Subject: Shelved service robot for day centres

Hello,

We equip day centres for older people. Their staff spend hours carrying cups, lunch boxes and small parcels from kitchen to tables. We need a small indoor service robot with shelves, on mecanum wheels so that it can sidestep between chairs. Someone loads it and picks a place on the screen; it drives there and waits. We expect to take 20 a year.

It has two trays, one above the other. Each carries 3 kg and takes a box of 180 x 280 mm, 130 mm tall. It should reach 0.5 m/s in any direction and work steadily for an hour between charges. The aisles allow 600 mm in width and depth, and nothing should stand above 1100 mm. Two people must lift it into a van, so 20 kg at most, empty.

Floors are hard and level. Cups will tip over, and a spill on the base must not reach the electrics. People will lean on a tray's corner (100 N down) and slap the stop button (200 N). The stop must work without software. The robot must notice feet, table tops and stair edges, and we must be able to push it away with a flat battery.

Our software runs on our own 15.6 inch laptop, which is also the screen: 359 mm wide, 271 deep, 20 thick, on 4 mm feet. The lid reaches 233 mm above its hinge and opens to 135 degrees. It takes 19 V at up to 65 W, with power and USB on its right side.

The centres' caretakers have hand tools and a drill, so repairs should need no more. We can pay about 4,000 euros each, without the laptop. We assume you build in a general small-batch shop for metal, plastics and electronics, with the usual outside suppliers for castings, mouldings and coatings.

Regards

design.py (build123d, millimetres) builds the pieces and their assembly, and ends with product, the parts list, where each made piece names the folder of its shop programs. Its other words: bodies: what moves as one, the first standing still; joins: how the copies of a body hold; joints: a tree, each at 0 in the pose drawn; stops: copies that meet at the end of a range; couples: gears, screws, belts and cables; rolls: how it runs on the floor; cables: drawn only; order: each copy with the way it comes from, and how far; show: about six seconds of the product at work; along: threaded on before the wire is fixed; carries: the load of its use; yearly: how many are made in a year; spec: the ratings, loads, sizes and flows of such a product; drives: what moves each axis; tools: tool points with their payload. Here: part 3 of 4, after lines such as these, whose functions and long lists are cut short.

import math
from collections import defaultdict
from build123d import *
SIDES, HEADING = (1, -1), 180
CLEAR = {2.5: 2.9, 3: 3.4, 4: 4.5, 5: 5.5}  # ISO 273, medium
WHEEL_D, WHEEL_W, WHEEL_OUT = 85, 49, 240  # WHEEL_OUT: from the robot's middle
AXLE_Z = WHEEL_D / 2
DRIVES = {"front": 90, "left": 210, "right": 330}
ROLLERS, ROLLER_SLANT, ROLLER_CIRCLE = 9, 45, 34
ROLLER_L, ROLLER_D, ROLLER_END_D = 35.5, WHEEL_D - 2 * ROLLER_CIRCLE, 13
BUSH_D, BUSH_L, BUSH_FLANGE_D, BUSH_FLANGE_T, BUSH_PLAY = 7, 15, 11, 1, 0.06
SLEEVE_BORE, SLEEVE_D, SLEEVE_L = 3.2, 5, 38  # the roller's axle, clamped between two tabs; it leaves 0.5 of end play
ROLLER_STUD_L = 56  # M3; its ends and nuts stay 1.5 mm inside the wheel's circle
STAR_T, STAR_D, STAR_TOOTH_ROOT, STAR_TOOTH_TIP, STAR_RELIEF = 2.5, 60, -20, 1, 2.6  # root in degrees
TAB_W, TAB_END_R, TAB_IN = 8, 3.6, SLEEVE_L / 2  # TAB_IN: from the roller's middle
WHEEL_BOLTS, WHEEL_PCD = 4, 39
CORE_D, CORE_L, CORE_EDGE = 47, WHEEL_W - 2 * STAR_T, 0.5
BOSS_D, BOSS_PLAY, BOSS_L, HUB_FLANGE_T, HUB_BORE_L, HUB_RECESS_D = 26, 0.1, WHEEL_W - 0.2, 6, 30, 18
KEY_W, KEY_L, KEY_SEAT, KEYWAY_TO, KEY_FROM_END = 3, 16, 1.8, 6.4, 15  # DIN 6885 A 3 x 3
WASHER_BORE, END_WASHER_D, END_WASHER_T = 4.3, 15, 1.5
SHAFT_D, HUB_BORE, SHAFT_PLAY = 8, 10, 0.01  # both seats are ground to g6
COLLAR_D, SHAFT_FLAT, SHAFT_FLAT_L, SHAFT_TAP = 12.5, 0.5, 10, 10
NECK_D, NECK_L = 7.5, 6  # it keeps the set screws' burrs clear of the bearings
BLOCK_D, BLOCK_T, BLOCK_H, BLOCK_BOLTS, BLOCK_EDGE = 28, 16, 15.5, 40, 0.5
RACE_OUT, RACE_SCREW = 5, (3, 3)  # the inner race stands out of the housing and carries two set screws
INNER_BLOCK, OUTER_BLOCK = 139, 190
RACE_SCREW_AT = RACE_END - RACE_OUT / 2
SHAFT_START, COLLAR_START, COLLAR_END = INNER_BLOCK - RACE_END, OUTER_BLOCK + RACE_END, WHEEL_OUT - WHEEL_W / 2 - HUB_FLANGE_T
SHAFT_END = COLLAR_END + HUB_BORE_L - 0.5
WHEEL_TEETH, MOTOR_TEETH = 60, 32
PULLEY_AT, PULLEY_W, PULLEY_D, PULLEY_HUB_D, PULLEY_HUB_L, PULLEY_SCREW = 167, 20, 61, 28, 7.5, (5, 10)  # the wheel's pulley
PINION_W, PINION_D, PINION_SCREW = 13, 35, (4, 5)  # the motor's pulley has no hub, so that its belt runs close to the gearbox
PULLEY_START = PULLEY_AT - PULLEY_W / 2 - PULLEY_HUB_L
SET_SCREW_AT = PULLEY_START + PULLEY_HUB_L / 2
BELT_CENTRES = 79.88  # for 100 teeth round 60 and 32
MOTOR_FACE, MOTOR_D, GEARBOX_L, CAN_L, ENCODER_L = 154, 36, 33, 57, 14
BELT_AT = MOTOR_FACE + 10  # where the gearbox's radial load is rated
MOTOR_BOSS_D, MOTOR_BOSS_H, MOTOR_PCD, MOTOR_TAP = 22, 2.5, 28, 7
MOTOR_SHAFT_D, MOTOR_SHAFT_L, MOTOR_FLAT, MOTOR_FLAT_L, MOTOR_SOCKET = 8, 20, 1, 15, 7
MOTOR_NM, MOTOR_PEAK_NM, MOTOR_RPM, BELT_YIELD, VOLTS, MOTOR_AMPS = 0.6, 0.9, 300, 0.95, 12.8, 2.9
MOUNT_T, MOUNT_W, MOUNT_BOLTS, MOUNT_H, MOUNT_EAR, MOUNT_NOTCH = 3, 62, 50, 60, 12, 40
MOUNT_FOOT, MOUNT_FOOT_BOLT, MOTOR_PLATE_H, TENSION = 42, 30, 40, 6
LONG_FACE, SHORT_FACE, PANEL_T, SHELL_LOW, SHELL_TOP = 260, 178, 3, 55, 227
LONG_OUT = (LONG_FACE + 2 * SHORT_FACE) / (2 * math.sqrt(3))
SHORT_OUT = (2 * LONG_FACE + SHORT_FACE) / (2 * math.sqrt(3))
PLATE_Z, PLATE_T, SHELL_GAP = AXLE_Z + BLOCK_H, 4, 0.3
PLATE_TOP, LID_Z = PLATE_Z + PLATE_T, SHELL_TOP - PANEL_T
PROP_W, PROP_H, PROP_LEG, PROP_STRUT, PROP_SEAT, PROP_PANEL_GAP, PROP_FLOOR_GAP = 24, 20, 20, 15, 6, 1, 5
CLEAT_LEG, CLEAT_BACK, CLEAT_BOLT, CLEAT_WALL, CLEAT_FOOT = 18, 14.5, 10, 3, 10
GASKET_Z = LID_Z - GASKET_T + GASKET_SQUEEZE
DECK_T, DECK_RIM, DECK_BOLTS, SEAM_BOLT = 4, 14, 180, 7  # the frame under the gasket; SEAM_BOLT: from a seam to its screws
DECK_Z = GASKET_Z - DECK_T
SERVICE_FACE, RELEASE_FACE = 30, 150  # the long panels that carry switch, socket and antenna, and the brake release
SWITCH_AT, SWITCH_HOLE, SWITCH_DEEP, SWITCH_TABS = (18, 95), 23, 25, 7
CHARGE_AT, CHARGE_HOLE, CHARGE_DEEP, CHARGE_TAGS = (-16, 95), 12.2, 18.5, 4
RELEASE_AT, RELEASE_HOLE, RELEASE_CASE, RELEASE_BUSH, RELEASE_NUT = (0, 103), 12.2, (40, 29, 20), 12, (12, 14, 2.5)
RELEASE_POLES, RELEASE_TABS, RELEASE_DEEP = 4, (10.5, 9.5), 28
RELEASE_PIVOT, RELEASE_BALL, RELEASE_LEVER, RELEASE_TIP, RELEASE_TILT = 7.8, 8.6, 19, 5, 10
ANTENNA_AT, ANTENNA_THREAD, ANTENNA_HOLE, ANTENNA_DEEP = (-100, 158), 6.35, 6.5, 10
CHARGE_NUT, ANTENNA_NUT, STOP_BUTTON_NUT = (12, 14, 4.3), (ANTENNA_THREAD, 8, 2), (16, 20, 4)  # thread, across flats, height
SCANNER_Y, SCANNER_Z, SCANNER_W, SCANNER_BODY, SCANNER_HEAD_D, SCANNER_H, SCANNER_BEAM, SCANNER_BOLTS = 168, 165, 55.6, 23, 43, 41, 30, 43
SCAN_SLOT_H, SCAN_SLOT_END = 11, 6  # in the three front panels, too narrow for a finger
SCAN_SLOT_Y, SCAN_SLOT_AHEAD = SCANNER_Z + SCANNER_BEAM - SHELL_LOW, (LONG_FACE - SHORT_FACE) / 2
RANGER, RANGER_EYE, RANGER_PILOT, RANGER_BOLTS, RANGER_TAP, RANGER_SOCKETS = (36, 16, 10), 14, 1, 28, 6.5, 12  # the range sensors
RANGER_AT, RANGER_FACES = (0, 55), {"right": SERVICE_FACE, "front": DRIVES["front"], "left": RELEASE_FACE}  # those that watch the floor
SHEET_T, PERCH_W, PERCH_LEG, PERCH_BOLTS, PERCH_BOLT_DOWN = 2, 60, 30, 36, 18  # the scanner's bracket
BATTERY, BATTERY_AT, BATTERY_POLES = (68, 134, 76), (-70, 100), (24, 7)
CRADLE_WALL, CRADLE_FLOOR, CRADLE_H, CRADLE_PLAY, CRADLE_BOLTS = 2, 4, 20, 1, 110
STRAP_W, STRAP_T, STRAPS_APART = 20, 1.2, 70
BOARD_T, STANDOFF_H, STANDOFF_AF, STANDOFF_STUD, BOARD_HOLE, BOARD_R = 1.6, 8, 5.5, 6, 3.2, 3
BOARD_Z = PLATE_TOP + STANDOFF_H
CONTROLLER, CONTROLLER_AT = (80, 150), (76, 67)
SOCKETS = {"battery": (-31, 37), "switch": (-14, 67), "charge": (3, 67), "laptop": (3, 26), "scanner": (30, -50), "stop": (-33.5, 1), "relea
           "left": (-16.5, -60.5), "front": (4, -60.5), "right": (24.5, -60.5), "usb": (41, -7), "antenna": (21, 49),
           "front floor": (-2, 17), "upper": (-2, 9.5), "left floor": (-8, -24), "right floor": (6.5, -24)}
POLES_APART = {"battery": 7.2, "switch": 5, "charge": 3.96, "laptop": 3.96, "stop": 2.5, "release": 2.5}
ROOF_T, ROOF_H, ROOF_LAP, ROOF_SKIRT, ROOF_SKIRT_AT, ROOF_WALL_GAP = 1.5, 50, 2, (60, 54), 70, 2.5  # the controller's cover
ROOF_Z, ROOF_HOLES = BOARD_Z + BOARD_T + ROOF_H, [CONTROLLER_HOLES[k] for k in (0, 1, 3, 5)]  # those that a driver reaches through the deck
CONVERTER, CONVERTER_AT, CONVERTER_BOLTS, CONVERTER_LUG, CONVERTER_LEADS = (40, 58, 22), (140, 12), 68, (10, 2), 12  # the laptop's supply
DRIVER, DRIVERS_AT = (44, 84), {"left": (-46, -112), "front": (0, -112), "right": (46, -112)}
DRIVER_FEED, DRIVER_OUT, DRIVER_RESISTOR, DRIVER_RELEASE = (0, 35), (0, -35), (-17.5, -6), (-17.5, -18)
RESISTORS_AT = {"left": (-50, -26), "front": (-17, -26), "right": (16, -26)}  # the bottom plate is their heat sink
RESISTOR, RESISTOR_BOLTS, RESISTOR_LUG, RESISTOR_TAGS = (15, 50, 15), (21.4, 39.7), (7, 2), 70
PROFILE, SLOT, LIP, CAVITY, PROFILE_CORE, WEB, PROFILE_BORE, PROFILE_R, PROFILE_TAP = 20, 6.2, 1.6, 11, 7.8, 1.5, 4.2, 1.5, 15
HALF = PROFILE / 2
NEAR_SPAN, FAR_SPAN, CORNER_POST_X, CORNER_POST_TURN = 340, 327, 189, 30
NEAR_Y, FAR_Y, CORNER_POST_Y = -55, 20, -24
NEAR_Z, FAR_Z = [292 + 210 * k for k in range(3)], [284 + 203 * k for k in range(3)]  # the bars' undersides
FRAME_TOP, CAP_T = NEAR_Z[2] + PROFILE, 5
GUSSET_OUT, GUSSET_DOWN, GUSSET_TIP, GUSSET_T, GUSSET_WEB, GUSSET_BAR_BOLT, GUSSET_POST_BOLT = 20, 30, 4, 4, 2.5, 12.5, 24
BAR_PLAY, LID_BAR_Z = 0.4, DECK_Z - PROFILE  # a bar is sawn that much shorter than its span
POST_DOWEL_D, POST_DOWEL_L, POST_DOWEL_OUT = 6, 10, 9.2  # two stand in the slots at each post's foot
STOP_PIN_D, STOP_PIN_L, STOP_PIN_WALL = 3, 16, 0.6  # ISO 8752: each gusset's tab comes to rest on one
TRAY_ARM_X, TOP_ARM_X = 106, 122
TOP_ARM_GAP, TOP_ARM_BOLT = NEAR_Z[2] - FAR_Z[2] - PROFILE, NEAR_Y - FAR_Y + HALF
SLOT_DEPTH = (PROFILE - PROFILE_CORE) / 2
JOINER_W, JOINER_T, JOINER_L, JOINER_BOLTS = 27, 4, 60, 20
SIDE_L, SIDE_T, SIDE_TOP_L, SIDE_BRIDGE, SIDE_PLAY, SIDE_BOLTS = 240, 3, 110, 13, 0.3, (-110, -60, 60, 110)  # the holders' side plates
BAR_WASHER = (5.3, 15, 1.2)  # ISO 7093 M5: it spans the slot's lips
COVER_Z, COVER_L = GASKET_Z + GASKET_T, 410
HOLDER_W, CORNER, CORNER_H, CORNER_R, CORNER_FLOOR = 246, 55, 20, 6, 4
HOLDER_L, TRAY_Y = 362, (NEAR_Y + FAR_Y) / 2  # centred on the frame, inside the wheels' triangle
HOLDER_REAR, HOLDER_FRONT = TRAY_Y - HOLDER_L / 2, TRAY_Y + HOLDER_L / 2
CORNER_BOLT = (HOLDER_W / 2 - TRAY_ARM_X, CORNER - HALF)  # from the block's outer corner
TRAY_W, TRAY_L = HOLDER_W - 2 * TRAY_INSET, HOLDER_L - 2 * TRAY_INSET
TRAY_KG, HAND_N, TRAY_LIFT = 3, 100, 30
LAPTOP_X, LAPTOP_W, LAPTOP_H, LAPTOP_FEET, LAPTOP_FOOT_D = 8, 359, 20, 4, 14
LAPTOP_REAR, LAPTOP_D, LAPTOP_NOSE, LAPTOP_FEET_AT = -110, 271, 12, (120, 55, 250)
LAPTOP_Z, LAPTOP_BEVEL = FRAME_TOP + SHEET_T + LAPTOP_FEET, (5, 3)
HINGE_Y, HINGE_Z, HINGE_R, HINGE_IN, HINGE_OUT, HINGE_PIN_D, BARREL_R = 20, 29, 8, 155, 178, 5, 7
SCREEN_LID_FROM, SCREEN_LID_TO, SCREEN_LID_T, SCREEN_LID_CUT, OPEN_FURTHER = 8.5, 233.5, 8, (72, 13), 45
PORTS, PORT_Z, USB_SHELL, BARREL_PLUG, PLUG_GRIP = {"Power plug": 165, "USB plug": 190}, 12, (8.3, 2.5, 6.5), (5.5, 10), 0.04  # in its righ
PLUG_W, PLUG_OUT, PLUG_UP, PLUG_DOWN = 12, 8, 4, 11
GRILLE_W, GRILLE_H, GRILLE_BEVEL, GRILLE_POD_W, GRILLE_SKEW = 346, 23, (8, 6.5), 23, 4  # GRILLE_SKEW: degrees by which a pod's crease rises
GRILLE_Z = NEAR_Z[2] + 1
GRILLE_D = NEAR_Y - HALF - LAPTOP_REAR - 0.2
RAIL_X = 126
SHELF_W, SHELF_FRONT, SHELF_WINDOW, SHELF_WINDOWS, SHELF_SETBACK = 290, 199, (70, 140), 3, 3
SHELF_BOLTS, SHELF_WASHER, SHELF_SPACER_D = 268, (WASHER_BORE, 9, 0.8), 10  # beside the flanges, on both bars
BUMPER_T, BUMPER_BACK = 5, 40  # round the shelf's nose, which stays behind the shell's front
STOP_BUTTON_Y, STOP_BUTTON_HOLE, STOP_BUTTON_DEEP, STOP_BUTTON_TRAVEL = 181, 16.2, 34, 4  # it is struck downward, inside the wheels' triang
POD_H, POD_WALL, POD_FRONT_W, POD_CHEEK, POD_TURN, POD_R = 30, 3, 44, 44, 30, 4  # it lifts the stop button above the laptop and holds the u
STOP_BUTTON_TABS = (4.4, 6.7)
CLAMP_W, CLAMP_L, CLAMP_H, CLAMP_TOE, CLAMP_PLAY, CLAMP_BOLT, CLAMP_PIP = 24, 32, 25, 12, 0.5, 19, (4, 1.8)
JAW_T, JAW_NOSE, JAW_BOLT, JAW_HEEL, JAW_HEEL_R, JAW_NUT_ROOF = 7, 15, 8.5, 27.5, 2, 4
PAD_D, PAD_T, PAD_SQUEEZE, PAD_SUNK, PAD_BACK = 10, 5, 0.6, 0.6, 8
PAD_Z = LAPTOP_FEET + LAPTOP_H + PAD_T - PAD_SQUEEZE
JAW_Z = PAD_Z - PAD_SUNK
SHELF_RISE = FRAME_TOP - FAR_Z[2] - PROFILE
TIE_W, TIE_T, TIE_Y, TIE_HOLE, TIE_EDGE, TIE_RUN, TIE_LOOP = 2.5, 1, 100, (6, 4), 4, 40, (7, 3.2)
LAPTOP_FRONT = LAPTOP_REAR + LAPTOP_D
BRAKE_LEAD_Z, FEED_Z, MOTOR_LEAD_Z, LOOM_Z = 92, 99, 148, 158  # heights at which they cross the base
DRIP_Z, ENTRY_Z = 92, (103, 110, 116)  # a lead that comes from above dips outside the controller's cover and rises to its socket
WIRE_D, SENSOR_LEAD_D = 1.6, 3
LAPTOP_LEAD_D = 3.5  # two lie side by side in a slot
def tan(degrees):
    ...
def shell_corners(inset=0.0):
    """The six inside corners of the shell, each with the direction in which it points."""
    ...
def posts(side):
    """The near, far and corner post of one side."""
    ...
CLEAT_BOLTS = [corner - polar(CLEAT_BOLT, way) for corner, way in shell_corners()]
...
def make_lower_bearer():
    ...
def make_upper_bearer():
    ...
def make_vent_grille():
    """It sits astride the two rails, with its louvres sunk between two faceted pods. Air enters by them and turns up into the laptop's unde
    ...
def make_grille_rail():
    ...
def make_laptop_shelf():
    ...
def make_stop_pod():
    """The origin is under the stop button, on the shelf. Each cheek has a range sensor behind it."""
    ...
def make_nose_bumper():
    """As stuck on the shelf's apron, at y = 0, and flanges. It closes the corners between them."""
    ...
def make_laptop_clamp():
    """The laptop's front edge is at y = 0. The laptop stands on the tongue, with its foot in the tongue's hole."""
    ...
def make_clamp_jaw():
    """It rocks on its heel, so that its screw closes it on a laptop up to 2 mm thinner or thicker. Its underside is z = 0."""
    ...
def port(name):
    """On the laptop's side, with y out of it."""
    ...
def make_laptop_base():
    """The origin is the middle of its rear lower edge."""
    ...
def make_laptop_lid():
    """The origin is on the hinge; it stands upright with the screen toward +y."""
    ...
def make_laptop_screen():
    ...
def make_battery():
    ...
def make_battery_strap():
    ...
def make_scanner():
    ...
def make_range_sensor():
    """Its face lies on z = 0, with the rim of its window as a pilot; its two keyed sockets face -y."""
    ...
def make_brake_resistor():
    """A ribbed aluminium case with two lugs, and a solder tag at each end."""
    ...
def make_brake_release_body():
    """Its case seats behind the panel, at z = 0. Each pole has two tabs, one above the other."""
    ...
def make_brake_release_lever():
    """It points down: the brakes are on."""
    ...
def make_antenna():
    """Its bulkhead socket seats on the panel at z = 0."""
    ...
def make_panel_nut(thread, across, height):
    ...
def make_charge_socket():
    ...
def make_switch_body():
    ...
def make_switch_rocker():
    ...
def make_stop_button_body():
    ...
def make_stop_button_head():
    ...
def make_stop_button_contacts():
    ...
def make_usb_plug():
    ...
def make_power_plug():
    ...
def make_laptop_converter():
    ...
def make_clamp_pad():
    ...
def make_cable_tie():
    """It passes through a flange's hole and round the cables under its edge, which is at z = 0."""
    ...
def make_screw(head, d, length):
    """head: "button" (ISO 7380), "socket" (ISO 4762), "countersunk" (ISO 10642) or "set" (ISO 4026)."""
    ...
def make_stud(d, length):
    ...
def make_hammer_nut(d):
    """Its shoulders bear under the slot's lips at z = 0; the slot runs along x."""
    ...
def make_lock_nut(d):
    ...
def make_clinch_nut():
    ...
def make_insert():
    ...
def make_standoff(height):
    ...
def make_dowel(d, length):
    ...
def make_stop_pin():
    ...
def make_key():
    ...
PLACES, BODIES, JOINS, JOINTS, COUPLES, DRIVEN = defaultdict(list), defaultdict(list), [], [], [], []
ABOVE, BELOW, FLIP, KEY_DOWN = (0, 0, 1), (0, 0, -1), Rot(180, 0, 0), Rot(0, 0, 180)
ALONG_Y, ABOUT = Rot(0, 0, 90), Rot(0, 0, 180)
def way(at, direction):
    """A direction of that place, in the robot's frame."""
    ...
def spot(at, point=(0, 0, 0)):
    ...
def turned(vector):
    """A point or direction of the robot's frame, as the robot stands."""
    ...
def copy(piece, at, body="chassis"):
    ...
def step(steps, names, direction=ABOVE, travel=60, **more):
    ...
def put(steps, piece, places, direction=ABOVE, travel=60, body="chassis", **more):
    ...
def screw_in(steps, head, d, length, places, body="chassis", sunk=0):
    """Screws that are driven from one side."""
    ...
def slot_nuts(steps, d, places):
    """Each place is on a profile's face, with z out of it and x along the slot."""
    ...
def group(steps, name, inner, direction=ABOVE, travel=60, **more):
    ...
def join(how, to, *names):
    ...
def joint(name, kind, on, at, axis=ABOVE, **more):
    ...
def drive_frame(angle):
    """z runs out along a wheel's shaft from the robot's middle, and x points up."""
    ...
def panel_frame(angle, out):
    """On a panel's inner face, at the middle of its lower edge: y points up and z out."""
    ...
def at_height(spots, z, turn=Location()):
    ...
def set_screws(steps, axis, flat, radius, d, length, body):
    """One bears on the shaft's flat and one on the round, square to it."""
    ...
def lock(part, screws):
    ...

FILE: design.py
def build_drive(steps, name):
    """Pillow blocks, motor, belt and wheel shaft."""
    base, wheel, motor = drive_frame(DRIVES[name]), f"{name} wheel", f"{name} motor"
    top, outward = base * Pos(BELT_CENTRES, 0), way(base, ABOVE)
    blocks = [base * Pos(0, 0, INNER_BLOCK) * FLIP, base * Pos(0, 0, OUTER_BLOCK)]  # their set screws face away from the pulley
    for at in blocks:
        block, race, seals, _ = step(steps, [copy("Pillow block", at), copy("Block outer race", at), copy("Block seals", at), copy("Block inner race", at * KEY_DOWN, wheel)], BELOW)
        join("press", block, race)  # the insert comes seated in its housing, with its seals pressed in
        join("press", race, seals)
        lock(block, screw_in(steps, "countersunk", 4, 10, [at * Pos(BLOCK_H + PLATE_T, s * BLOCK_BOLTS / 2) * Rot(0, 90, 0) for s in SIDES]))

    ears = base * Pos(PLATE_TOP + MOUNT_H - AXLE_Z, 0, MOTOR_FACE - MOUNT_T)
    put(steps, "Motor bracket", [ears], travel=100)
    screw_in(steps, "button", 4, 8, [ears * Pos(MOUNT_T - MOUNT_H, s * MOUNT_BOLTS / 2, MOUNT_T - MOUNT_FOOT_BOLT) * Rot(0, 90, 0) for s in SIDES])
    aside, face = [], top * Pos(0, 0, MOTOR_FACE)
    gearbox, _, _, output = step(aside, [copy("Gearbox", face), copy("Motor", face), copy("Encoder", face), copy("Motor shaft", face, motor)])
    bolts = [face * Pos(0, s * MOUNT_BOLTS / 2) for s in SIDES]
    plate, = put(aside, "Motor plate", [face], outward, 30)
    join("press", plate, *put(aside, "Clinch nut", [at * Pos(0, 0, MOUNT_T) for at in bolts], outward, 10))
    lock(gearbox, screw_in(aside, "countersunk", 3, 8, [face * at * Pos(0, 0, MOUNT_T) for at in PolarLocations(MOTOR_PCD / 2, 4, 45)]))
    small, = put(aside, "Motor pulley", [top * Pos(0, 0, BELT_AT - PINION_W / 2)], outward, 30, motor)
    lock(small, set_screws(aside, top * Pos(0, 0, BELT_AT), MOTOR_SHAFT_D / 2 - MOTOR_FLAT, MOTOR_SHAFT_D / 2, *PINION_SCREW, motor))
    group(steps, f"{name} gear motor", aside)
    screw_in(steps, "button", 4, 10, [at * Pos(0, 0, -MOUNT_T) * FLIP for at in bolts])  # their heads face the open middle of the base

    large, = put(steps, "Wheel pulley", [base * KEY_DOWN * Pos(0, 0, PULLEY_START)], BELOW, 70, wheel)
    belt = copy("Belt", base * Pos(0, 0, BELT_AT))
    steps.append({"put": [belt], "in_place": "wound"})  # endless, and looped over both pulleys before the shaft goes through
    shaft, = put(steps, "Wheel shaft", [base * KEY_DOWN], outward, 90, wheel)  # until its collar meets the outer block's race
    for at in blocks:
        set_screws(steps, at * KEY_DOWN * Pos(0, 0, RACE_SCREW_AT), *[(SHAFT_D - SHAFT_PLAY) / 2] * 2, *RACE_SCREW, wheel)
    lock(large, set_screws(steps, base * KEY_DOWN * Pos(0, 0, SET_SCREW_AT), SHAFT_D / 2 - SHAFT_FLAT, NECK_D / 2, *PULLEY_SCREW, wheel))

    joint(wheel, "hinge", "chassis", base * Pos(0, 0, WHEEL_OUT))
    joint(motor, "hinge", "chassis", face)
    ratio = WHEEL_TEETH / MOTOR_TEETH
    COUPLES.append({"follows": motor, "drive": wheel, "between": [small, large], "belt": belt})
    DRIVEN.append({"joint": wheel, "by": [gearbox, output], "rated": round(MOTOR_NM * ratio * BELT_YIELD, 2), "peak": round(MOTOR_PEAK_NM * ratio * BELT_YIELD, 2), "speed": 6 * MOTOR_RPM / ratio, "brake": False})
    return shaft


def build_roller(steps, at, wheel, roller):
    """It turns on two bushes round a sleeve, which a stud and two lock nuts clamp between the two plates' tabs."""
    aside = []
    tread, = put(aside, "Roller", [at], way(at, ABOVE), 50, roller)
    for end in (at, at * FLIP):
        join("press", tread, *put(aside, "Roller bush", [end * Pos(0, 0, ROLLER_L / 2)], way(end, ABOVE), BUSH_L + 5, roller))
    put(aside, "Roller sleeve", [at * Pos(0, 0, -TAB_IN)], way(at, ABOVE), SLEEVE_L + 5, wheel)
    group(steps, roller, aside, way(at, (1, 0, 0)), 25)
    put(steps, "Roller stud", [at * Pos(0, 0, ROLLER_STUD_L / 2)], way(at, ABOVE), ROLLER_STUD_L + 5, wheel)
    for end in (at, at * FLIP):
        put(steps, "Roller nut", [end * Pos(0, 0, TAB_IN + STAR_T) * ALONG_Y], way(end, ABOVE), 10, wheel)
    joint(roller, "hinge", wheel, at)


def build_wheel(steps, name, shaft):
    base, wheel, aside = drive_frame(DRIVES[name]), f"{name} wheel", []
    middle, outward = base * Pos(0, 0, WHEEL_OUT), way(base, ABOVE)
    hub, = put(aside, "Wheel hub", [base * KEY_DOWN * Pos(0, 0, COLLAR_END)], outward, 60, wheel)
    put(aside, "Wheel plate", [middle * FLIP * Pos(0, 0, CORE_L / 2)], outward, 60, wheel)
    put(aside, "Wheel core", [middle], outward, 60, wheel)
    put(aside, "Wheel plate", [middle * Pos(0, 0, CORE_L / 2)], outward, 60, wheel)
    lock(hub, screw_in(aside, "socket", 4, WHEEL_W + HUB_FLANGE_T, [middle * at * Pos(0, 0, WHEEL_W / 2) for at in PolarLocations(WHEEL_PCD / 2, WHEEL_BOLTS)], wheel))
    for k, at in enumerate(PolarLocations(ROLLER_CIRCLE, ROLLERS), 1):
        build_roller(aside, middle * at * Rot(-ROLLER_SLANT, 0, 0), wheel, f"{name} roller {k}")
    put(steps, "Key", [base * KEY_DOWN * Pos(HUB_BORE / 2 - KEY_SEAT, 0, SHAFT_END - KEY_FROM_END)], BELOW, 10, wheel)
    group(steps, wheel, aside, outward, 50)
    put(steps, "End washer", [base * Pos(0, 0, COLLAR_END + HUB_BORE_L)], outward, 30, wheel)
    lock(shaft, screw_in(steps, "button", 4, 8, [base * Pos(0, 0, COLLAR_END + HUB_BORE_L + END_WASHER_T)], wheel))


def build_electrics(steps):
    floor = Pos(*BATTERY_AT, PLATE_TOP)
    put(steps, "Battery cradle", [floor], travel=100)
    screw_in(steps, "countersunk", 4, 8, at_height(CRADLE_BOLTS_AT, PLATE_TOP + CRADLE_FLOOR))
    battery, = put(steps, "Battery", [floor * Pos(0, 0, CRADLE_FLOOR)], travel=100)
    straps = [copy("Battery strap", floor * Pos(0, s * STRAPS_APART / 2, (STRAP_T + 0.2 + CRADLE_FLOOR + BATTERY[2]) / 2)) for s in SIDES]
    steps.append({"put": straps, "in_place": "tied"})
    join("tie", battery, *straps)
    put(steps, "Laptop converter", [Pos(*CONVERTER_AT, PLATE_TOP)], travel=100)
    screw_in(steps, "button", 4, 6, at_height(CONVERTER_BOLTS_AT, PLATE_TOP + CONVERTER_LUG[1]))
    put(steps, "Brake resistor", [Pos(*at, PLATE_TOP) for at in RESISTORS_AT.values()], travel=15)
    screw_in(steps, "button", 3, 6, at_height(RESISTOR_BOLTS_AT, PLATE_TOP + RESISTOR_LUG[1]))
    put(steps, "Standoff", at_height(STANDOFFS_AT, PLATE_TOP), travel=15)
    put(steps, "Controller board", [Pos(*CONTROLLER_AT, BOARD_Z)], travel=100)
    put(steps, "Driver board", [Pos(*at, BOARD_Z) for at in DRIVERS_AT.values()], travel=100)
    legs = [Vector(*CONTROLLER_AT) + hole for hole in ROOF_HOLES]
    screw_in(steps, "button", 3, 6, at_height([at for at in STANDOFFS_AT if at not in legs], BOARD_Z + BOARD_T))
    put(steps, "Cover standoff", at_height(legs, BOARD_Z + BOARD_T), travel=15)
    put(steps, "Controller cover", [Pos(*CONTROLLER_AT, ROOF_Z)], travel=100)
    screw_in(steps, "button", 3, 6, at_height(legs, ROOF_Z + ROOF_T))


SERVICE = panel_frame(SERVICE_FACE, LONG_OUT)
SWITCH, CHARGE, ANTENNA = (SERVICE * Pos(*at, PANEL_T) for at in (SWITCH_AT, CHARGE_AT, ANTENNA_AT))
RELEASE = panel_frame(RELEASE_FACE, LONG_OUT) * Pos(RELEASE_AT)
SCANNER = Pos(0, SCANNER_Y, SCANNER_Z)
FLOOR_SENSORS = {name: panel_frame(angle, SHORT_OUT if name == "front" else LONG_OUT) * Pos(RANGER_AT) for name, angle in RANGER_FACES.items()}


def fit_range_sensor(steps, at, wall, *path):
    steps.append({"put": [copy("Range sensor", at)], "path": [turned(way(at, move)) for move in path]})
    screw_in(steps, "button", 3, 8, [at * Pos(s * RANGER_BOLTS / 2, 0, wall) for s in SIDES])


def fit_hood_and_sensor(steps, panel, name, slot):
    at = FLOOR_SENSORS[name]
    join("glue", panel, *put(steps, "Slot hood", [at * Pos(slot - RANGER_AT[0], SCAN_SLOT_Y + SCAN_SLOT_H / 2 - RANGER_AT[1], PANEL_T)], way(at, ABOVE), 10))
    fit_range_sensor(steps, at, PANEL_T, (0, 0, -20))


def build_release_panel(steps):
    aside, outward = [], way(RELEASE, ABOVE)
    panel, = put(aside, "Slotted panel", [panel_frame(RELEASE_FACE, LONG_OUT)])
    switch = step(aside, [copy("Brake release body", RELEASE), copy("Brake release lever", RELEASE, "brake release")], way(RELEASE, BELOW), 35)
    put(aside, "Brake release nut", [RELEASE * Pos(0, 0, PANEL_T) * FLIP], outward, 30)
    joint("brake release", "hinge", "chassis", RELEASE * Pos(0, 0, RELEASE_PIVOT), (-1, 0, 0), range=[0, 2 * RELEASE_TILT], holds_by=switch)
    fit_hood_and_sensor(aside, panel, "left", -SCAN_SLOT_AHEAD)
    group(steps, "slotted panel", aside, outward)
    return panel


def build_service_panel(steps):
    aside, outward, inward = [], way(SERVICE, ABOVE), way(SERVICE, BELOW)
    panel, = put(aside, "Service panel", [SERVICE])
    body, _ = step(aside, [copy("Switch body", SWITCH), copy("Switch rocker", SWITCH, "main switch")], outward, 30)
    join("snap", panel, body)
    joint("main switch", "hinge", "chassis", SWITCH, (-1, 0, 0), range=[0, 20], holds_by=["Switch body-1", "Switch rocker-1"])
    for piece, nut, at in (("Charge socket", "Charge socket nut", CHARGE), ("Antenna", "Antenna nut", ANTENNA)):
        put(aside, piece, [at], outward, 25)
        put(aside, nut, [at * Pos(0, 0, -PANEL_T)], inward, 25)
    fit_hood_and_sensor(aside, panel, "right", SCAN_SLOT_AHEAD)
    group(steps, "service panel", aside, outward)
    return panel


def build_scanner_panel(steps):
    at, perch, aside = panel_frame(DRIVES["front"], SHORT_OUT), SCANNER * Pos(0, 0, -SHEET_T), []
    bolts = [at * Pos(s * PERCH_BOLTS / 2, SCANNER_Z - SHELL_LOW - PERCH_BOLT_DOWN) for s in SIDES]
    bracket, = put(aside, "Scanner bracket", [perch])
    join("press", bracket, *put(aside, "Clinch nut", [bolt * Pos(0, 0, -SHEET_T) * FLIP for bolt in bolts], way(at, BELOW), 10))
    put(aside, "Scanner", [SCANNER])
    screw_in(aside, "socket", 2.5, 6, [perch * bolt * FLIP for bolt in GridLocations(SCANNER_BOLTS, SCANNER_BOLTS, 2, 2)])
    panel, = put(aside, "Scanner panel", [at], way(at, ABOVE), 30)
    screw_in(aside, "button", 4, 8, [bolt * Pos(0, 0, PANEL_T) for bolt in bolts])
    fit_hood_and_sensor(aside, panel, "front", 0)
    group(steps, "scanner panel", aside, way(at, ABOVE), 90)
    return panel


def build_deck(steps):
    aside = []
    deck, = put(aside, "Deck", [Pos(0, 0, DECK_Z)])
    join("press", deck, *put(aside, "Insert", at_height(DECK_INSERTS, LID_Z), travel=10))  # melted in until flush with its underside
    group(steps, "deck", aside, ABOVE, FRAME_TOP + 10 - DECK_Z)
    screw_in(steps, "countersunk", 3, 8, at_height(DECK_BOLTS_AT, GASKET_Z))
    return deck


def build_shell(steps):
    """Six panels, cemented to a cleat in each corner and to the deck all along their tops."""
    cleats = {}
    for corner, angle in shell_corners():
        aside, at = [], Pos(corner.X, corner.Y, PLATE_TOP) * Rot(0, 0, angle)
        cleats[angle % 360], = put(aside, "Corner cleat", [at])
        join("press", cleats[angle % 360], *put(aside, "Insert", [at * Pos(-CLEAT_BOLT, 0) * FLIP], BELOW, 10))  # knurled, and melted in
        group(steps, f"cleat at {angle % 360}", aside, way(at, (1, 0, 0)), 40)
    screw_in(steps, "button", 3, 8, at_height(CLEAT_BOLTS, PLATE_Z, FLIP))
    deck = build_deck(steps)
    panels = {SERVICE_FACE: build_service_panel(steps), DRIVES["front"]: build_scanner_panel(steps), RELEASE_FACE: build_release_panel(steps)}
    for angle in range(30, 360, 60):
        if angle not in panels:
            piece, out = ("Short panel", SHORT_OUT) if angle in DRIVES.values() else ("Long panel", LONG_OUT)
            panels[angle], = put(steps, piece, [panel_frame(angle, out)], way(panel_frame(angle, out), ABOVE), 30)
        join("glue", panels[angle], deck, *[cleats[(angle + 30 * s) % 360] for s in SIDES])


def build_posts(steps, plate):
    """Each stands between two dowels, which clock it, and is screwed from below."""
    join("press", plate, *put(steps, "Post dowel", at_height(POST_DOWELS_AT, PLATE_Z), travel=15))
    uprights = {piece: put(steps, piece, [Pos(0, 0, PLATE_TOP) * posts(side)[k] for side in SIDES], travel=100) for k, piece in enumerate(("Near post", "Far post", "Post"))}
    screw_in(steps, "button", 5, 16, [Pos(0, 0, PLATE_Z) * at * FLIP for at in posts(1) + posts(-1)])
    return {NEAR_Y: uprights["Near post"], FAR_Y: uprights["Far post"]}


def bar_corners(y, z):
    """Where the underside of the near or far bar meets its right and its left post; x runs along the bar."""
    span = NEAR_SPAN if y == NEAR_Y else FAR_SPAN
    return [Pos(span / 2, y, z) * ABOUT, Pos(-span / 2, y, z)]


def fit_gussets(steps, y, z):
    for corner in bar_corners(y, z):
        under = corner * Pos(GUSSET_BAR_BOLT, 0) * FLIP
        slot_nuts(steps, 5, [under])
        put(steps, "Gusset", [corner], BELOW, 20)
        screw_in(steps, "button", 5, 8, [under * Pos(0, 0, GUSSET_T)])


def build_bar(steps, piece, y, z):
    put(steps, piece, [Pos(0, y, z + HALF)])
    fit_gussets(steps, y, z)


def lower_onto_posts(steps, name, aside, uprights, bars):
    """The gussets' tabs slide down the slots onto stop pins. A nut then slides down onto each tab, which leaves it behind its screw's hole."""
    ends = [(post, corner) for y, z in bars.items() for post, corner in zip(uprights[y], bar_corners(y, z))]
    for post, corner in ends:
        at = corner * Pos(-STOP_PIN_L, 0, stop_pin_height(0)) * Rot(0, 90, 0)
        join("press", post, *put(steps, "Stop pin", [at], way(at, ABOVE), STOP_PIN_L + 5))
    travel = FRAME_TOP + GUSSET_DOWN + 10 - min(bars.values())
    group(steps, name, aside, ABOVE, travel)
    for _, corner in ends:
        bolt = corner * Pos(0, 0, -GUSSET_POST_BOLT) * Rot(0, 90, 0)
        put(steps, "Hammer nut M5", [bolt * Pos(0, 0, -LIP)], ABOVE, travel)
        screw_in(steps, "button", 5, 8, [bolt * Pos(0, 0, GUSSET_T)], sunk=GUSSET_OUT)


def build_lid_bars(steps, uprights):
    for which, piece, y in (("rear", "Near bar", NEAR_Y), ("front", "Far bar", FAR_Y)):
        aside = []
        build_bar(aside, piece, y, LID_BAR_Z)
        slot_nuts(aside, 3, [Pos(s * DECK_BOLTS / 2, y, DECK_Z) for s in SIDES])
        lower_onto_posts(steps, f"{which} lid bar", aside, uprights, {y: LID_BAR_Z})


def build_lids(steps, uprights):
    put(steps, "Lid gasket", [Pos(0, 0, GASKET_Z)], travel=FRAME_TOP + 10 - LID_Z)
    for side, post in zip(SIDES, uprights[FAR_Y]):
        join("snap", post, *put(steps, "Slot cover", [posts(side)[1] * Pos(0, HALF, COVER_Z)], (0, 1, 0), 20))
    for which, screws in LID_SCREWS.items():
        put(steps, f"{which.capitalize()} lid", [Pos(0, 0, LID_Z)], travel=FRAME_TOP + 10 - LID_Z)
        screw_in(steps, "countersunk", 3, 8, at_height(screws, SHELL_TOP))


def end_screws(steps, ends):
    """Through a bar, into the ends of the two arms that stand on its other face."""
    faces = [at * Pos(0, PROFILE) * Rot(-90, 0, 0) for at in ends]
    put(steps, "Bar washer", faces, way(faces[0], ABOVE), 10)
    screw_in(steps, "button", 5, 30, [at * Pos(0, 0, BAR_WASHER[2]) for at in faces])


def build_holder(steps, uprights, level, name, block_screw):
    """Two uncut arms stand out from each bar; a side plate ties each rear arm to both bars and to the front arm."""
    aside, threaded, blocks, z, near = [], [], [], FAR_Z[level], NEAR_Z[level]
    rear, front = ([Pos(s * TRAY_ARM_X, y, z + HALF) * turn for s in SIDES] for y, turn in ((NEAR_Y - HALF, Location()), (FAR_Y + HALF, ABOUT)))
    faces = [Location(Plane((s * (TRAY_ARM_X + HALF), TRAY_Y, z + HALF), x_dir=(0, s, 0), z_dir=(s, 0, 0))) for s in SIDES]
    build_bar(aside, "Tray bar", FAR_Y, z)
    put(aside, "Tray arm", front, (0, 1, 0), 30)
    end_screws(aside, front)
    put(threaded, "Near bar", [Pos(0, NEAR_Y, near + HALF)])
    for side, at in zip(SIDES, (faces[0], faces[1] * Pos(0, 0, SIDE_T) * Rot(0, 180, 0))):
        put(threaded, f"{name} side plate", [at], (side, 0, 0), 70)
    fit_gussets(threaded, NEAR_Y, near)
    for side, face in zip(SIDES, faces):
        slot_nuts(aside, 5, [face * Pos(side * y, 0) for y in SIDE_BOLTS if y > 0])
    group(aside, f"{name.lower()} near bar", threaded)
    for side, face, at in zip(SIDES, faces, rear):
        arm = []
        put(arm, "Tray arm", [at])
        slot_nuts(arm, 5, [face * Pos(side * y, 0) for y in SIDE_BOLTS if y < 0])
        group(aside, f"{name.lower()} rear arm {side}", arm, (0, -1, 0), 100)
        screw_in(aside, "button", 5, 8, [face * Pos(y, 0, SIDE_T) for y in SIDE_BOLTS])
    for end in (Pos(0, HOLDER_REAR, z + PROFILE), Pos(0, HOLDER_FRONT, z + PROFILE) * ABOUT):
        bolts, rise = [end * Pos(s * TRAY_ARM_X, CORNER_BOLT[1]) for s in SIDES], bearer_height(level)
        slot_nuts(aside, 4, [bolt * ALONG_Y for bolt in bolts])
        put(aside, f"{name} bearer", [end], travel=30)
        blocks += put(aside, "Corner block", [end * Pos(-HOLDER_W / 2, 0, rise), end * Pos(HOLDER_W / 2, 0, rise) * ALONG_Y], travel=30)
        screw_in(aside, "countersunk", 4, block_screw, [bolt * Pos(0, 0, rise + CORNER_FLOOR) for bolt in bolts])
    lower_onto_posts(steps, f"{name.lower()} tray holder", aside, uprights, {NEAR_Y: near, FAR_Y: z})
    return blocks


def build_top_bars(steps, uprights):
    """The far bar, the near bar with the grille's rails, and two arms that tie them together."""
    far_bar, near_bar, z, near = [], [], FAR_Z[2], NEAR_Z[2]
    build_bar(far_bar, "Far bar", FAR_Y, z)
    lower_onto_posts(steps, "top far bar", far_bar, uprights, {FAR_Y: z})
    build_bar(near_bar, "Rail bar", NEAR_Y, near)
    rails = [Pos(s * RAIL_X, NEAR_Y - HALF, near + HALF) for s in SIDES]
    put(near_bar, "Grille rail", rails, (0, -1, 0), 30)
    end_screws(near_bar, rails)
    slot_nuts(near_bar, 4, [Pos(s * TOP_ARM_X, NEAR_Y, near) * FLIP for s in SIDES])
    lower_onto_posts(steps, "top near bar", near_bar, uprights, {NEAR_Y: near})
    for side in SIDES:
        arm = []
        put(arm, "Top arm", [Pos(side * TOP_ARM_X, FAR_Y - HALF, z + HALF)])
        put(arm, "Arm spacer", [Pos(side * TOP_ARM_X, NEAR_Y, z + PROFILE)], travel=10)
        group(steps, f"top arm {side}", arm, BELOW)
    screw_in(steps, "socket", 4, 20, [Pos(s * TOP_ARM_X, NEAR_Y, z + SLOT_DEPTH) * FLIP for s in SIDES], sunk=SLOT_DEPTH)
    plates = [Pos(s * TOP_ARM_X, FAR_Y - JOINER_BOLTS, z) * FLIP for s in SIDES]
    slot_nuts(steps, 4, [at * Pos(0, k * JOINER_BOLTS) * (ALONG_Y if k >= 0 else Location()) for at in plates for k in (-1, 0, 1)])
    put(steps, "Joining plate", plates, BELOW, 20)
    screw_in(steps, "countersunk", 4, 8, [at * Pos(0, k * JOINER_BOLTS, JOINER_T) for at in plates for k in (-1, 0, 1)])


SHELF, LAPTOP = Pos(LAPTOP_X, 0, FRAME_TOP), Pos(LAPTOP_X, LAPTOP_REAR, LAPTOP_Z)
POD = SHELF * Pos(0, STOP_BUTTON_Y, SHEET_T)
STOP_BUTTON = POD * Pos(0, 0, POD_H)
TIE_AT = Vector(LAPTOP_X - (SHELF_W - SHEET_T) / 2, TIE_Y, FAR_Z[2] + PROFILE)  # under the shelf's left flange


def build_stop_pod(steps):
    aside = []
    pod, = put(aside, "Stop pod", [POD])
    join("press", pod, *put(aside, "Insert", [POD * Pos(at) * FLIP for at in POD_BOLTS_AT], BELOW, 10))
    step(aside, [copy("Stop button body", STOP_BUTTON), copy("Stop button head", STOP_BUTTON, "stop button")], ABOVE, 20)
    put(aside, "Stop button nut", [STOP_BUTTON * Pos(0, 0, -POD_WALL)], BELOW, POD_H)
    put(aside, "Stop button contacts", [STOP_BUTTON], BELOW, POD_H)
    joint("stop button", "slide", "chassis", STOP_BUTTON, BELOW, range=[0, STOP_BUTTON_TRAVEL], holds_by=["Stop button body-1", "Stop button head-1"])
    for cheek in POD_CHEEKS:
        fit_range_sensor(aside, POD * cheek, POD_WALL, (0, 0, -RANGER_PILOT - 0.2), (0, -POD_H, 0))
    group(steps, "stop pod", aside, ABOVE, 20)
    screw_in(steps, "button", 3, 8, [POD * Pos(at.X, at.Y, -SHEET_T) * FLIP for at in POD_BOLTS_AT])

def build_stand(steps):
    for piece, side in (("Right post cap", 1), ("Left post cap", -1)):
        put(steps, piece, [Pos(0, 0, FRAME_TOP - CAP_T)], travel=20)
        screw_in(steps, "countersunk", 5, 16, [Pos(0, 0, FRAME_TOP) * at for at in posts(side)])
    bolts = [Vector(s * RAIL_X, LAPTOP_REAR + GRILLE_D / 2) for s in SIDES]
    slot_nuts(steps, 4, at_height(bolts, FRAME_TOP, ALONG_Y))
    put(steps, "Vent grille", [Pos(LAPTOP_X, LAPTOP_REAR, GRILLE_Z)], travel=40)
    screw_in(steps, "countersunk", 4, 8, at_height(bolts, GRILLE_Z + GRILLE_H))

    aside, clamps = [], [SHELF * Pos(s * LAPTOP_FEET_AT[0], LAPTOP_FRONT, SHEET_T) for s in SIDES]
    shelf, = put(aside, "Laptop shelf", [SHELF])
    join("press", shelf, *put(aside, "Clinch nut", [at * Pos(0, CLAMP_BOLT, -SHEET_T) * FLIP for at in clamps], BELOW, 10))
    put(aside, "Laptop clamp", clamps, travel=20)
    screw_in(aside, "button", 4, 10, [at * Pos(0, CLAMP_BOLT, LAPTOP_FEET) for at in clamps])
    put(aside, "Lock nut", [at * Pos(0, JAW_BOLT, CLAMP_H - JAW_NUT_ROOF) * FLIP for at in clamps], (1, 0, 0), CLAMP_W)
    build_stop_pod(aside)
    join("glue", shelf, *put(aside, "Nose bumper", [SHELF * Pos(0, SHELF_FRONT, -SHELF_RISE)], (0, 1, 0), BUMPER_BACK + 5))
    near, far = ([SHELF * Pos(s * SHELF_BOLTS / 2, y) for s in SIDES] for y in (NEAR_Y, FAR_Y))
    feet = [at * Pos(0, 0, -SHELF_RISE) for at in far]
    slot_nuts(steps, 4, near + feet)
    put(steps, "Shelf spacer", feet, travel=10)
    group(steps, "laptop shelf", aside)
    put(steps, "Shelf washer", [at * Pos(0, 0, SHEET_T) for at in near + far], travel=10)
    for bolts, length in ((near, 8), (far, 30)):
        screw_in(steps, "button", 4, length, [at * Pos(0, 0, SHEET_T + SHELF_WASHER[2]) for at in bolts])

    hinge = LAPTOP * Pos(0, HINGE_Y, HINGE_Z)
    base, lid, _ = step(steps, [copy("Laptop base", LAPTOP), copy("Laptop lid", hinge, "laptop lid"), copy("Laptop screen", hinge, "laptop lid")])
    joint("laptop lid", "hinge", "chassis", hinge, (1, 0, 0), range=[-90, OPEN_FURTHER], holds_by=[base, lid])
    for k, at in enumerate(clamps, 1):
        aside = []
        jaw, = put(aside, "Clamp jaw", [at * Pos(0, 0, JAW_Z)])
        pad, = put(aside, "Clamp pad", [at * Pos(0, -PAD_BACK, PAD_Z)], BELOW, 5)
        join("glue", jaw, pad)
        group(steps, f"clamp jaw {k}", aside, ABOVE, 30)
    screw_in(steps, "socket", 4, 20, [at * Pos(0, JAW_BOLT, JAW_Z + JAW_T) for at in clamps])
    for plug in PORTS:
        join("press", base, *put(steps, plug, [LAPTOP * port(plug)], (1, 0, 0), 30))  # the socket's springs hold it
    tie = copy("Cable tie", Pos(TIE_AT))
    steps.append({"put": [tie], "in_place": "tied"})
    join("tie", shelf, tie)


def build_robot():
    steps = []
    plate, = put(steps, "Bottom plate", [Pos(0, 0, PLATE_Z)])
    shafts = {name: build_drive(steps, name) for name in DRIVES}
    build_electrics(steps)
    uprights = build_posts(steps, plate)
    build_lid_bars(steps, uprights)
    build_shell(steps)
    put(steps, "Tipping foot", [Pos(0, 0, PLATE_Z) * Rot(0, 0, angle + 180) for angle in DRIVES.values()], BELOW, 40)
    screw_in(steps, "button", 4, 10, at_height(PROP_BOLTS_AT, PLATE_Z - PROP_SEAT, FLIP), sunk=PROP_H - PROP_SEAT)
    for name, shaft in shafts.items():
        build_wheel(steps, name, shaft)
    build_lids(steps, uprights)
    holders = [build_holder(steps, uprights, 0, "Lower", 12), build_holder(steps, uprights, 1, "Upper", 20)]
    build_top_bars(steps, uprights)
    build_stand(steps)
    for z, supports in zip(NEAR_Z, holders):
        tray = copy("Tray", Pos(0, TRAY_Y, z + PROFILE))
        steps.append({"put": [tray], "path": [[0, 0, TRAY_LIFT], turned((0, -TRAY_L, 0))]})
        JOINS.extend([tray, block, "rests"] for block in supports)
    return steps


ORDER = build_robot()


# ---------------------------------------------------------------- Cables


def lead(d, finish, *corners):
    """A cable along straight runs, with a bend of 3.4 diameters at each corner."""
    corners = [Vector(*corner) for corner in corners]
    runs = [(b - a).normalized() for a, b in zip(corners, corners[1:])]
    points = [(corners[0], runs[0])]
    for corner, before, after in zip(corners[1:], runs, runs[1:]):
        back = 3.4 * d * tan(before.get_angle(after) / 2)
        points += [(corner - before * back, before), (corner + after * back, after)]
    points.append((corners[-1], runs[-1]))
    return {"d": d, "finish": finish, "through": [["chassis", turned(at), turned(run)] for at, run in points]}


def down_to(board, place, z):
    """From a height above a board's socket down into it."""
    x, y = board[0] + place[0], board[1] + place[1]
    return (x, y, z), (x, y, BOARD_Z + BOARD_T + 1)


def to_controller(socket, z, side=0, across=(1, 0)):
    return down_to(CONTROLLER_AT, [at + side * way * POLES_APART.get(socket, 0) / 2 for at, way in zip(SOCKETS[socket], across)], z)


def dip(at, z=DRIP_Z):
    """Straight under a point: where a drop leaves the lead."""
    return at[0], at[1], z


def up_the_post(side, shift):
    """In the front slot of a far post, under its cover: from inside the base to below the shelf."""
    x, y = side * (FAR_SPAN / 2 + HALF) + shift, FAR_Y + PROFILE_CORE / 2 + LAPTOP_LEAD_D / 2 + 0.05
    return [(x, y + 16, LOOM_Z + shift * 2), (x, y, LOOM_Z + 35), (x, y, FAR_Z[2] - 30), (x, y + 20, FAR_Z[2] - 8)]


def to_laptop(plug, side):
    """The two leads lie side by side in the right far post."""
    end = Vector(spot(LAPTOP * port(plug), (0, PLUG_OUT / 2, -PLUG_DOWN)))
    return [*up_the_post(1, side * (LAPTOP_LEAD_D / 2 + 0.05)), (end.X, end.Y, FAR_Z[2] + HALF), end]


def from_the_nose(side):
    """Through the cable tie, down the left far post and behind the battery: the sensors' lead (side 0) with a stop wire on each side."""
    shift = side * (SENSOR_LEAD_D + WIRE_D + 0.2) / 2
    tie, skew = TIE_AT + (shift, 0, -TIE_LOOP[1] / 2), Vector(0, -shift)
    *post, mouth = up_the_post(-1, shift)
    lane = Vector(post[0][0] + 3 * HALF, FAR_Y, FEED_Z + 1.5 * shift)
    return [tie + (HALF, TIE_RUN, -HALF - shift) + skew, tie + (0, TIE_RUN / 2), tie - (0, TIE_RUN / 2) + skew, skew + mouth, *post[::-1],
            (lane.X, lane.Y, LOOM_Z - 3 * HALF), lane, (HALF - PROFILE * abs(side), lane.Y, lane.Z)]


def sensor_socket(at, side):
    return spot(at, (side * RANGER_SOCKETS / 2, -RANGER[1] / 2, -RANGER[2] / 2))


def supply_cables():
    leads = []
    for side, finish in zip(SIDES, ("red plastic", "black plastic")):
        x, y = BATTERY_AT[0] + BATTERY_POLES[0], BATTERY_AT[1] + side * BATTERY_POLES[1] / 2
        over = (x + BATTERY_POLES[0], y, LOOM_Z)
        leads.append(lead(3.2, finish, (x, y, PLATE_TOP + CRADLE_FLOOR + BATTERY[2] + 3), (x, y, LOOM_Z), over, dip(over), *to_controller("battery", ENTRY_Z[1], side, (0, 1))))
        tab, tag = spot(SWITCH, (side * SWITCH_TABS / 2, 0, -SWITCH_DEEP)), spot(CHARGE, (side * CHARGE_TAGS, 0, 1 - CHARGE_DEEP))
        leads.append(lead(3.2, "red plastic", tab, dip(tab, FEED_Z + side), *to_controller("switch", ENTRY_Z[2] + 2 * side, side)))  # flag receptacles
        leads.append(lead(2, finish, tag, dip(tag), *to_controller("charge", ENTRY_Z[0], side)))
        inlet = Vector(*CONVERTER_AT, PLATE_TOP + CONVERTER[2]) + (side * POLES_APART["laptop"] / 2, side * POLES_APART["laptop"] / 2 - CONVERTER_LEADS)
        leads.append(lead(2.4, finish, inlet, dip(list(inlet), ENTRY_Z[2]), *to_controller("laptop", ENTRY_Z[2], side)))
    usb, outlet = Vector(*CONTROLLER_AT, BOARD_Z + BOARD_T + 2.5) + SOCKETS["usb"], Vector(*CONVERTER_AT, PLATE_TOP + CONVERTER[2]) + (0, CONVERTER_LEADS)
    leads.append(lead(LAPTOP_LEAD_D, "black plastic", usb, usb + (33, 0), usb + (38, -10, 45), *to_laptop("USB plug", 1)))
    leads.append(lead(LAPTOP_LEAD_D, "black plastic", outlet, outlet + (0, 0, 35), *to_laptop("Power plug", -1)))
    return leads


def drive_cables():
    leads = []
    for name, at in DRIVERS_AT.items():
        round_the_leg = [(CONTROLLER_AT[0] - 3 * HALF, CONTROLLER_AT[1] - CONTROLLER[1] / 2 - HALF, FEED_Z)] * (name == "left")
        leads.append(lead(5, "grey plastic", *to_controller(name, FEED_Z)[::-1], *round_the_leg, *down_to(at, DRIVER_FEED, FEED_Z)))
        socket = drive_frame(DRIVES[name]) * Pos(BELT_CENTRES - MOTOR_SOCKET, 0, MOTOR_FACE - GEARBOX_L - CAN_L - ENCODER_L - 4)
        behind = spot(socket, (0, 0, -19))
        leads.append(lead(4.5, "black plastic", *down_to(at, DRIVER_OUT, MOTOR_LEAD_Z)[::-1], (*behind[:2], MOTOR_LEAD_Z), behind, spot(socket)))
    return leads


def brake_cables():
    """Two wires from each driver to its resistor and two to its pole of the brake release, whose last pole goes to the controller."""
    leads, poles = [], [RELEASE_TABS[0] * ((RELEASE_POLES - 1) / 2 - k) for k in range(RELEASE_POLES)]
    for side in SIDES:
        pin, z = side * POLES_APART["release"] / 2, BRAKE_LEAD_Z + side
        tabs = [[spot(RELEASE, (x, side * RELEASE_TABS[1] / 2, -RELEASE_DEEP - back)) for back in (0, HALF)] for x in poles]
        for (name, at), tab in zip(DRIVERS_AT.items(), tabs):
            tag = Vector(*RESISTORS_AT[name], PLATE_TOP + RESISTOR[2] / 2) + (0, side * (RESISTOR_TAGS / 2 - 1))
            leads.append(lead(WIRE_D, "white plastic", tag, (tag.X, tag.Y, z), *down_to(at, (DRIVER_RESISTOR[0], DRIVER_RESISTOR[1] - pin), z)))
            leads.append(lead(WIRE_D, "white plastic", *tab, *down_to(at, (DRIVER_RELEASE[0], DRIVER_RELEASE[1] - pin), tab[0][2])))
        over = (BATTERY_AT[0] + BATTERY[0] / 2 + HALF + pin, tabs[-1][1][1], tabs[-1][1][2])
        leads.append(lead(WIRE_D, "yellow plastic", *tabs[-1], over, dip(over, z), *to_controller("release", ENTRY_Z[0] + side, -side, (0, 1))))
    return leads


def sensor_cables():
    leads = []
    for side in SIDES:
        tab = spot(STOP_BUTTON, (side * STOP_BUTTON_TABS[0], -STOP_BUTTON_TABS[1], 2 - STOP_BUTTON_DEEP))
        leads.append(lead(WIRE_D, "yellow plastic", tab, dip(tab, FRAME_TOP - HALF - 2 * side), *from_the_nose(side), *to_controller("stop", ENTRY_Z[0] + 2 * side, -side)))
    right, left = (POD * cheek for cheek in POD_CHEEKS)
    low, link = FRAME_TOP - SHELF_RISE + SENSOR_LEAD_D, (sensor_socket(right, 1), sensor_socket(left, -1))
    leads.append(lead(SENSOR_LEAD_D, "black plastic", link[0], *[dip(at, low) for at in link], link[1]))
    start = sensor_socket(left, 1)
    leads.append(lead(SENSOR_LEAD_D, "black plastic", start, dip(start, low), *from_the_nose(0), *to_controller("upper", ENTRY_Z[1])))
    lanes = {"right": [], "front": [(MOUNT_W, SHORT_OUT - PROFILE)], "left": [(BATTERY_AT[0] - BATTERY[0], FAR_Y + HALF / 2), (0, FAR_Y)]}
    for name, at in FLOOR_SENSORS.items():
        start, low = sensor_socket(at, -1), DRIP_Z - HALF
        leads.append(lead(SENSOR_LEAD_D, "black plastic", start, *[dip(corner, low) for corner in (start, *lanes[name])], *to_controller(f"{name} floor", ENTRY_Z[1])))
    start, beside = (spot(SCANNER, (x, 0, 7)) for x in (SCANNER_W / 2, SCANNER_W))
    over = (CONTROLLER_AT[0] + SOCKETS["scanner"][0], CONTROLLER_AT[1] - CONTROLLER[1] / 2 - PROFILE, LOOM_Z)
    leads.append(lead(SENSOR_LEAD_D, "black plastic", start, beside, over, dip(over), *to_controller("scanner", ENTRY_Z[1])))
    behind = spot(ANTENNA, (0, 0, -ANTENNA_DEEP - 9))
    over = (CONVERTER_AT[0] - HALF, *behind[1:])
    leads.append(lead(1.4, "black plastic", spot(ANTENNA, (0, 0, -ANTENNA_DEEP)), behind, over, dip(over, DRIP_Z - HALF / 2), *to_controller("antenna", DRIP_Z)))
    return leads


def cables():
    return supply_cables() + drive_cables() + brake_cables() + sensor_cables()


def copies(name, piece):
    return [at * piece for at in PLACES[name]]


if __name__ == "__main__":
    assembly = Compound(children=[
        *copies("Bottom plate", make_bottom_plate()),  # Bottom plate
        *copies("Pillow block", make_pillow_block()),  # Pillow block
        *copies("Block outer race", make_block_outer_race()),  # Block outer race
        *copies("Block seals", make_block_seals()),  # Block seals
        *copies("Block inner race", make_block_inner_race()),  # Block inner race
        *copies("Motor bracket", make_motor_bracket()),  # Motor bracket
        *copies("Gearbox", make_gearbox()),  # Gearbox
        *copies("Motor", make_motor()),  # Motor
        *copies("Encoder", make_encoder()),  # Encoder
        *copies("Motor shaft", make_motor_shaft()),  # Motor shaft
        *copies("Motor plate", make_motor_plate()),  # Motor plate
        *copies("Lock nut", make_lock_nut(4)),  # Lock nut
        *copies("Motor pulley", make_motor_pulley()),  # Motor pulley
        *copies("Wheel pulley", make_wheel_pulley()),  # Wheel pulley
        *copies("Belt", make_belt()),  # Belt
        *copies("Wheel shaft", make_wheel_shaft()),  # Wheel shaft
        *copies("Battery cradle", make_battery_cradle()),  # Battery cradle
        *copies("Battery", make_battery()),  # Battery
        *copies("Battery strap", make_battery_strap()),  # Battery strap
        *copies("Laptop converter", make_laptop_converter()),  # Laptop converter
        *copies("Brake resistor", make_brake_resistor()),  # Brake resistor
        *copies("Standoff", make_standoff(STANDOFF_H)),  # Standoff
        *copies("Cover standoff", make_standoff(ROOF_H)),  # Cover standoff
        *copies("Controller cover", make_controller_cover()),  # Controller cover
        *copies("Controller board", make_controller_board()),  # Controller board
        *copies("Driver board", make_driver_board()),  # Driver board
        *copies("Post dowel", make_dowel(POST_DOWEL_D, POST_DOWEL_L)),  # Post dowel
        *copies("Near post", make_near_post()),  # Near post
        *copies("Far post", make_far_post()),  # Far post
        *copies("Post", make_post()),  # Post
        *copies("Stop pin", make_stop_pin()),  # Stop pin
        *copies("Corner cleat", make_corner_cleat()),  # Corner cleat
        *copies("Insert", make_insert()),  # Insert
        *copies("Deck", make_deck()),  # Deck
        *copies("Service panel", make_service_panel()),  # Service panel
        *copies("Switch body", make_switch_body()),  # Switch body
        *copies("Switch rocker", make_switch_rocker()),  # Switch rocker
        *copies("Charge socket", make_charge_socket()),  # Charge socket
        *copies("Charge socket nut", make_panel_nut(*CHARGE_NUT)),  # Charge socket nut
        *copies("Antenna", make_antenna()),  # Antenna
        *copies("Antenna nut", make_panel_nut(*ANTENNA_NUT)),  # Antenna nut
        *copies("Scanner bracket", make_scanner_bracket()),  # Scanner bracket
        *copies("Clinch nut", make_clinch_nut()),  # Clinch nut
        *copies("Scanner", make_scanner()),  # Scanner
        *copies("Scanner panel", make_scanner_panel()),  # Scanner panel
        *copies("Slotted panel", make_slotted_panel()),  # Slotted panel
        *copies("Slot hood", make_slot_hood()),  # Slot hood
        *copies("Range sensor", make_range_sensor()),  # Range sensor
        *copies("Brake release body", make_brake_release_body()),  # Brake release body
        *copies("Brake release lever", make_brake_release_lever()),  # Brake release lever
        *copies("Brake release nut", make_panel_nut(*RELEASE_NUT)),  # Brake release nut
        *copies("Long panel", make_long_panel()),  # Long panel
        *copies("Short panel", make_short_panel()),  # Short panel
        *copies("Tipping foot", make_tipping_foot()),  # Tipping foot
        *copies("Wheel hub", make_wheel_hub()),  # Wheel hub
        *copies("Wheel plate", make_wheel_plate()),  # Wheel plate
        *copies("Wheel core", make_wheel_core()),  # Wheel core
        *copies("Roller", make_roller()),  # Roller
        *copies("Roller bush", make_roller_bush()),  # Roller bush
        *copies("Roller sleeve", ring(SLEEVE_BORE, SLEEVE_D, SLEEVE_L)),  # Roller sleeve
        *copies("Roller stud", make_stud(3, ROLLER_STUD_L)),  # Roller stud
        *copies("Roller nut", make_lock_nut(3)),  # Roller nut
        *copies("Key", make_key()),  # Key
        *copies("End washer", ring(WASHER_BORE, END_WASHER_D, END_WASHER_T)),  # End washer
        *copies("Near bar", make_near_bar()),  # Near bar
        *copies("Hammer nut M5", make_hammer_nut(5)),  # Hammer nut M5
        *copies("Gusset", make_gusset()),  # Gusset
        *copies("Hammer nut M3", make_hammer_nut(3)),  # Hammer nut M3
        *copies("Far bar", make_far_bar()),  # Far bar
        *copies("Lid gasket", make_lid_gasket()),  # Lid gasket
        *copies("Rear lid", make_rear_lid()),  # Rear lid
        *copies("Right lid", make_right_lid()),  # Right lid
        *copies("Left lid", make_left_lid()),  # Left lid
        *copies("Front lid", make_front_lid()),  # Front lid
        *copies("Tray bar", make_tray_bar()),  # Tray bar
        *copies("Tray arm", make_tray_arm()),  # Tray arm
        *copies("Bar washer", ring(*BAR_WASHER)),  # Bar washer
        *copies("Lower side plate", make_lower_side_plate()),  # Lower side plate
        *copies("Hammer nut M4", make_hammer_nut(4)),  # Hammer nut M4
        *copies("Lower bearer", make_lower_bearer()),  # Lower bearer
        *copies("Corner block", make_corner_block()),  # Corner block
        *copies("Upper side plate", make_upper_side_plate()),  # Upper side plate
        *copies("Upper bearer", make_upper_bearer()),  # Upper bearer
        *copies("Top arm", make_top_arm()),  # Top arm
        *copies("Joining plate", make_joining_plate()),  # Joining plate
        *copies("Arm spacer", ring(WASHER_BORE, END_WASHER_D, TOP_ARM_GAP)),  # Arm spacer
        *copies("Right post cap", make_right_post_cap()),  # Right post cap
        *copies("Left post cap", make_left_post_cap()),  # Left post cap
        *copies("Vent grille", make_vent_grille()),  # Vent grille
        *copies("Rail bar", make_rail_bar()),  # Rail bar
        *copies("Grille rail", make_grille_rail()),  # Grille rail
        *copies("Laptop shelf", make_laptop_shelf()),  # Laptop shelf
        *copies("Shelf spacer", ring(CLEAR[4], SHELF_SPACER_D, SHELF_RISE)),  # Shelf spacer
        *copies("Shelf washer", ring(*SHELF_WASHER)),  # Shelf washer
        *copies("Nose bumper", make_nose_bumper()),  # Nose bumper
        *copies("Stop pod", make_stop_pod()),  # Stop pod
        *copies("Stop button body", make_stop_button_body()),  # Stop button body
        *copies("Stop button head", make_stop_button_head()),  # Stop button head
        *copies("Stop button nut", make_panel_nut(*STOP_BUTTON_NUT)),  # Stop button nut
        *copies("Stop button contacts", make_stop_button_contacts()),  # Stop button contacts
        *copies("Laptop base", make_laptop_base()),  # Laptop base
        *copies("Laptop lid", make_laptop_lid()),  # Laptop lid
        *copies("Laptop screen", make_laptop_screen()),  # Laptop screen
        *copies("Laptop clamp", make_laptop_clamp()),  # Laptop clamp
        *copies("Clamp jaw", make_clamp_jaw()),  # Clamp jaw
        *copies("Clamp pad", make_clamp_pad()),  # Clamp pad
        *copies("Cable tie", make_cable_tie()),  # Cable tie
        *copies("Power plug", make_power_plug()),  # Power plug
        *copies("USB plug", make_usb_plug()),  # USB plug
        *copies("Slot cover", make_slot_cover()),  # Slot cover
        *copies("Tray", make_tray()),  # Tray
        *copies("Button screw M3x6", make_screw("button", 3, 6)),  # Button screw M3x6
        *copies("Button screw M3x8", make_screw("button", 3, 8)),  # Button screw M3x8
        *copies("Button screw M4x6", make_screw("button", 4, 6)),  # Button screw M4x6
        *copies("Button screw M4x8", make_screw("button", 4, 8)),  # Button screw M4x8
        *copies("Button screw M4x10", make_screw("button", 4, 10)),  # Button screw M4x10
        *copies("Button screw M4x30", make_screw("button", 4, 30)),  # Button screw M4x30
        *copies("Button screw M5x8", make_screw("button", 5, 8)),  # Button screw M5x8
        *copies("Button screw M5x16", make_screw("button", 5, 16)),  # Button screw M5x16
        *copies("Button screw M5x30", make_screw("button", 5, 30)),  # Button screw M5x30
        *copies("Countersunk screw M3x8", make_screw("countersunk", 3, 8)),  # Countersunk screw M3x8
        *copies("Countersunk screw M4x8", make_screw("countersunk", 4, 8)),  # Countersunk screw M4x8
        *copies("Countersunk screw M4x10", make_screw("countersunk", 4, 10)),  # Countersunk screw M4x10
        *copies("Countersunk screw M4x12", make_screw("countersunk", 4, 12)),  # Countersunk screw M4x12
        *copies("Countersunk screw M4x20", make_screw("countersunk", 4, 20)),  # Countersunk screw M4x20
        *copies("Countersunk screw M5x16", make_screw("countersunk", 5, 16)),  # Countersunk screw M5x16
        *copies("Set screw M3x3", make_screw("set", 3, 3)),  # Set screw M3x3
        *copies("Set screw M4x5", make_screw("set", 4, 5)),  # Set screw M4x5
        *copies("Set screw M5x10", make_screw("set", 5, 10)),  # Set screw M5x10
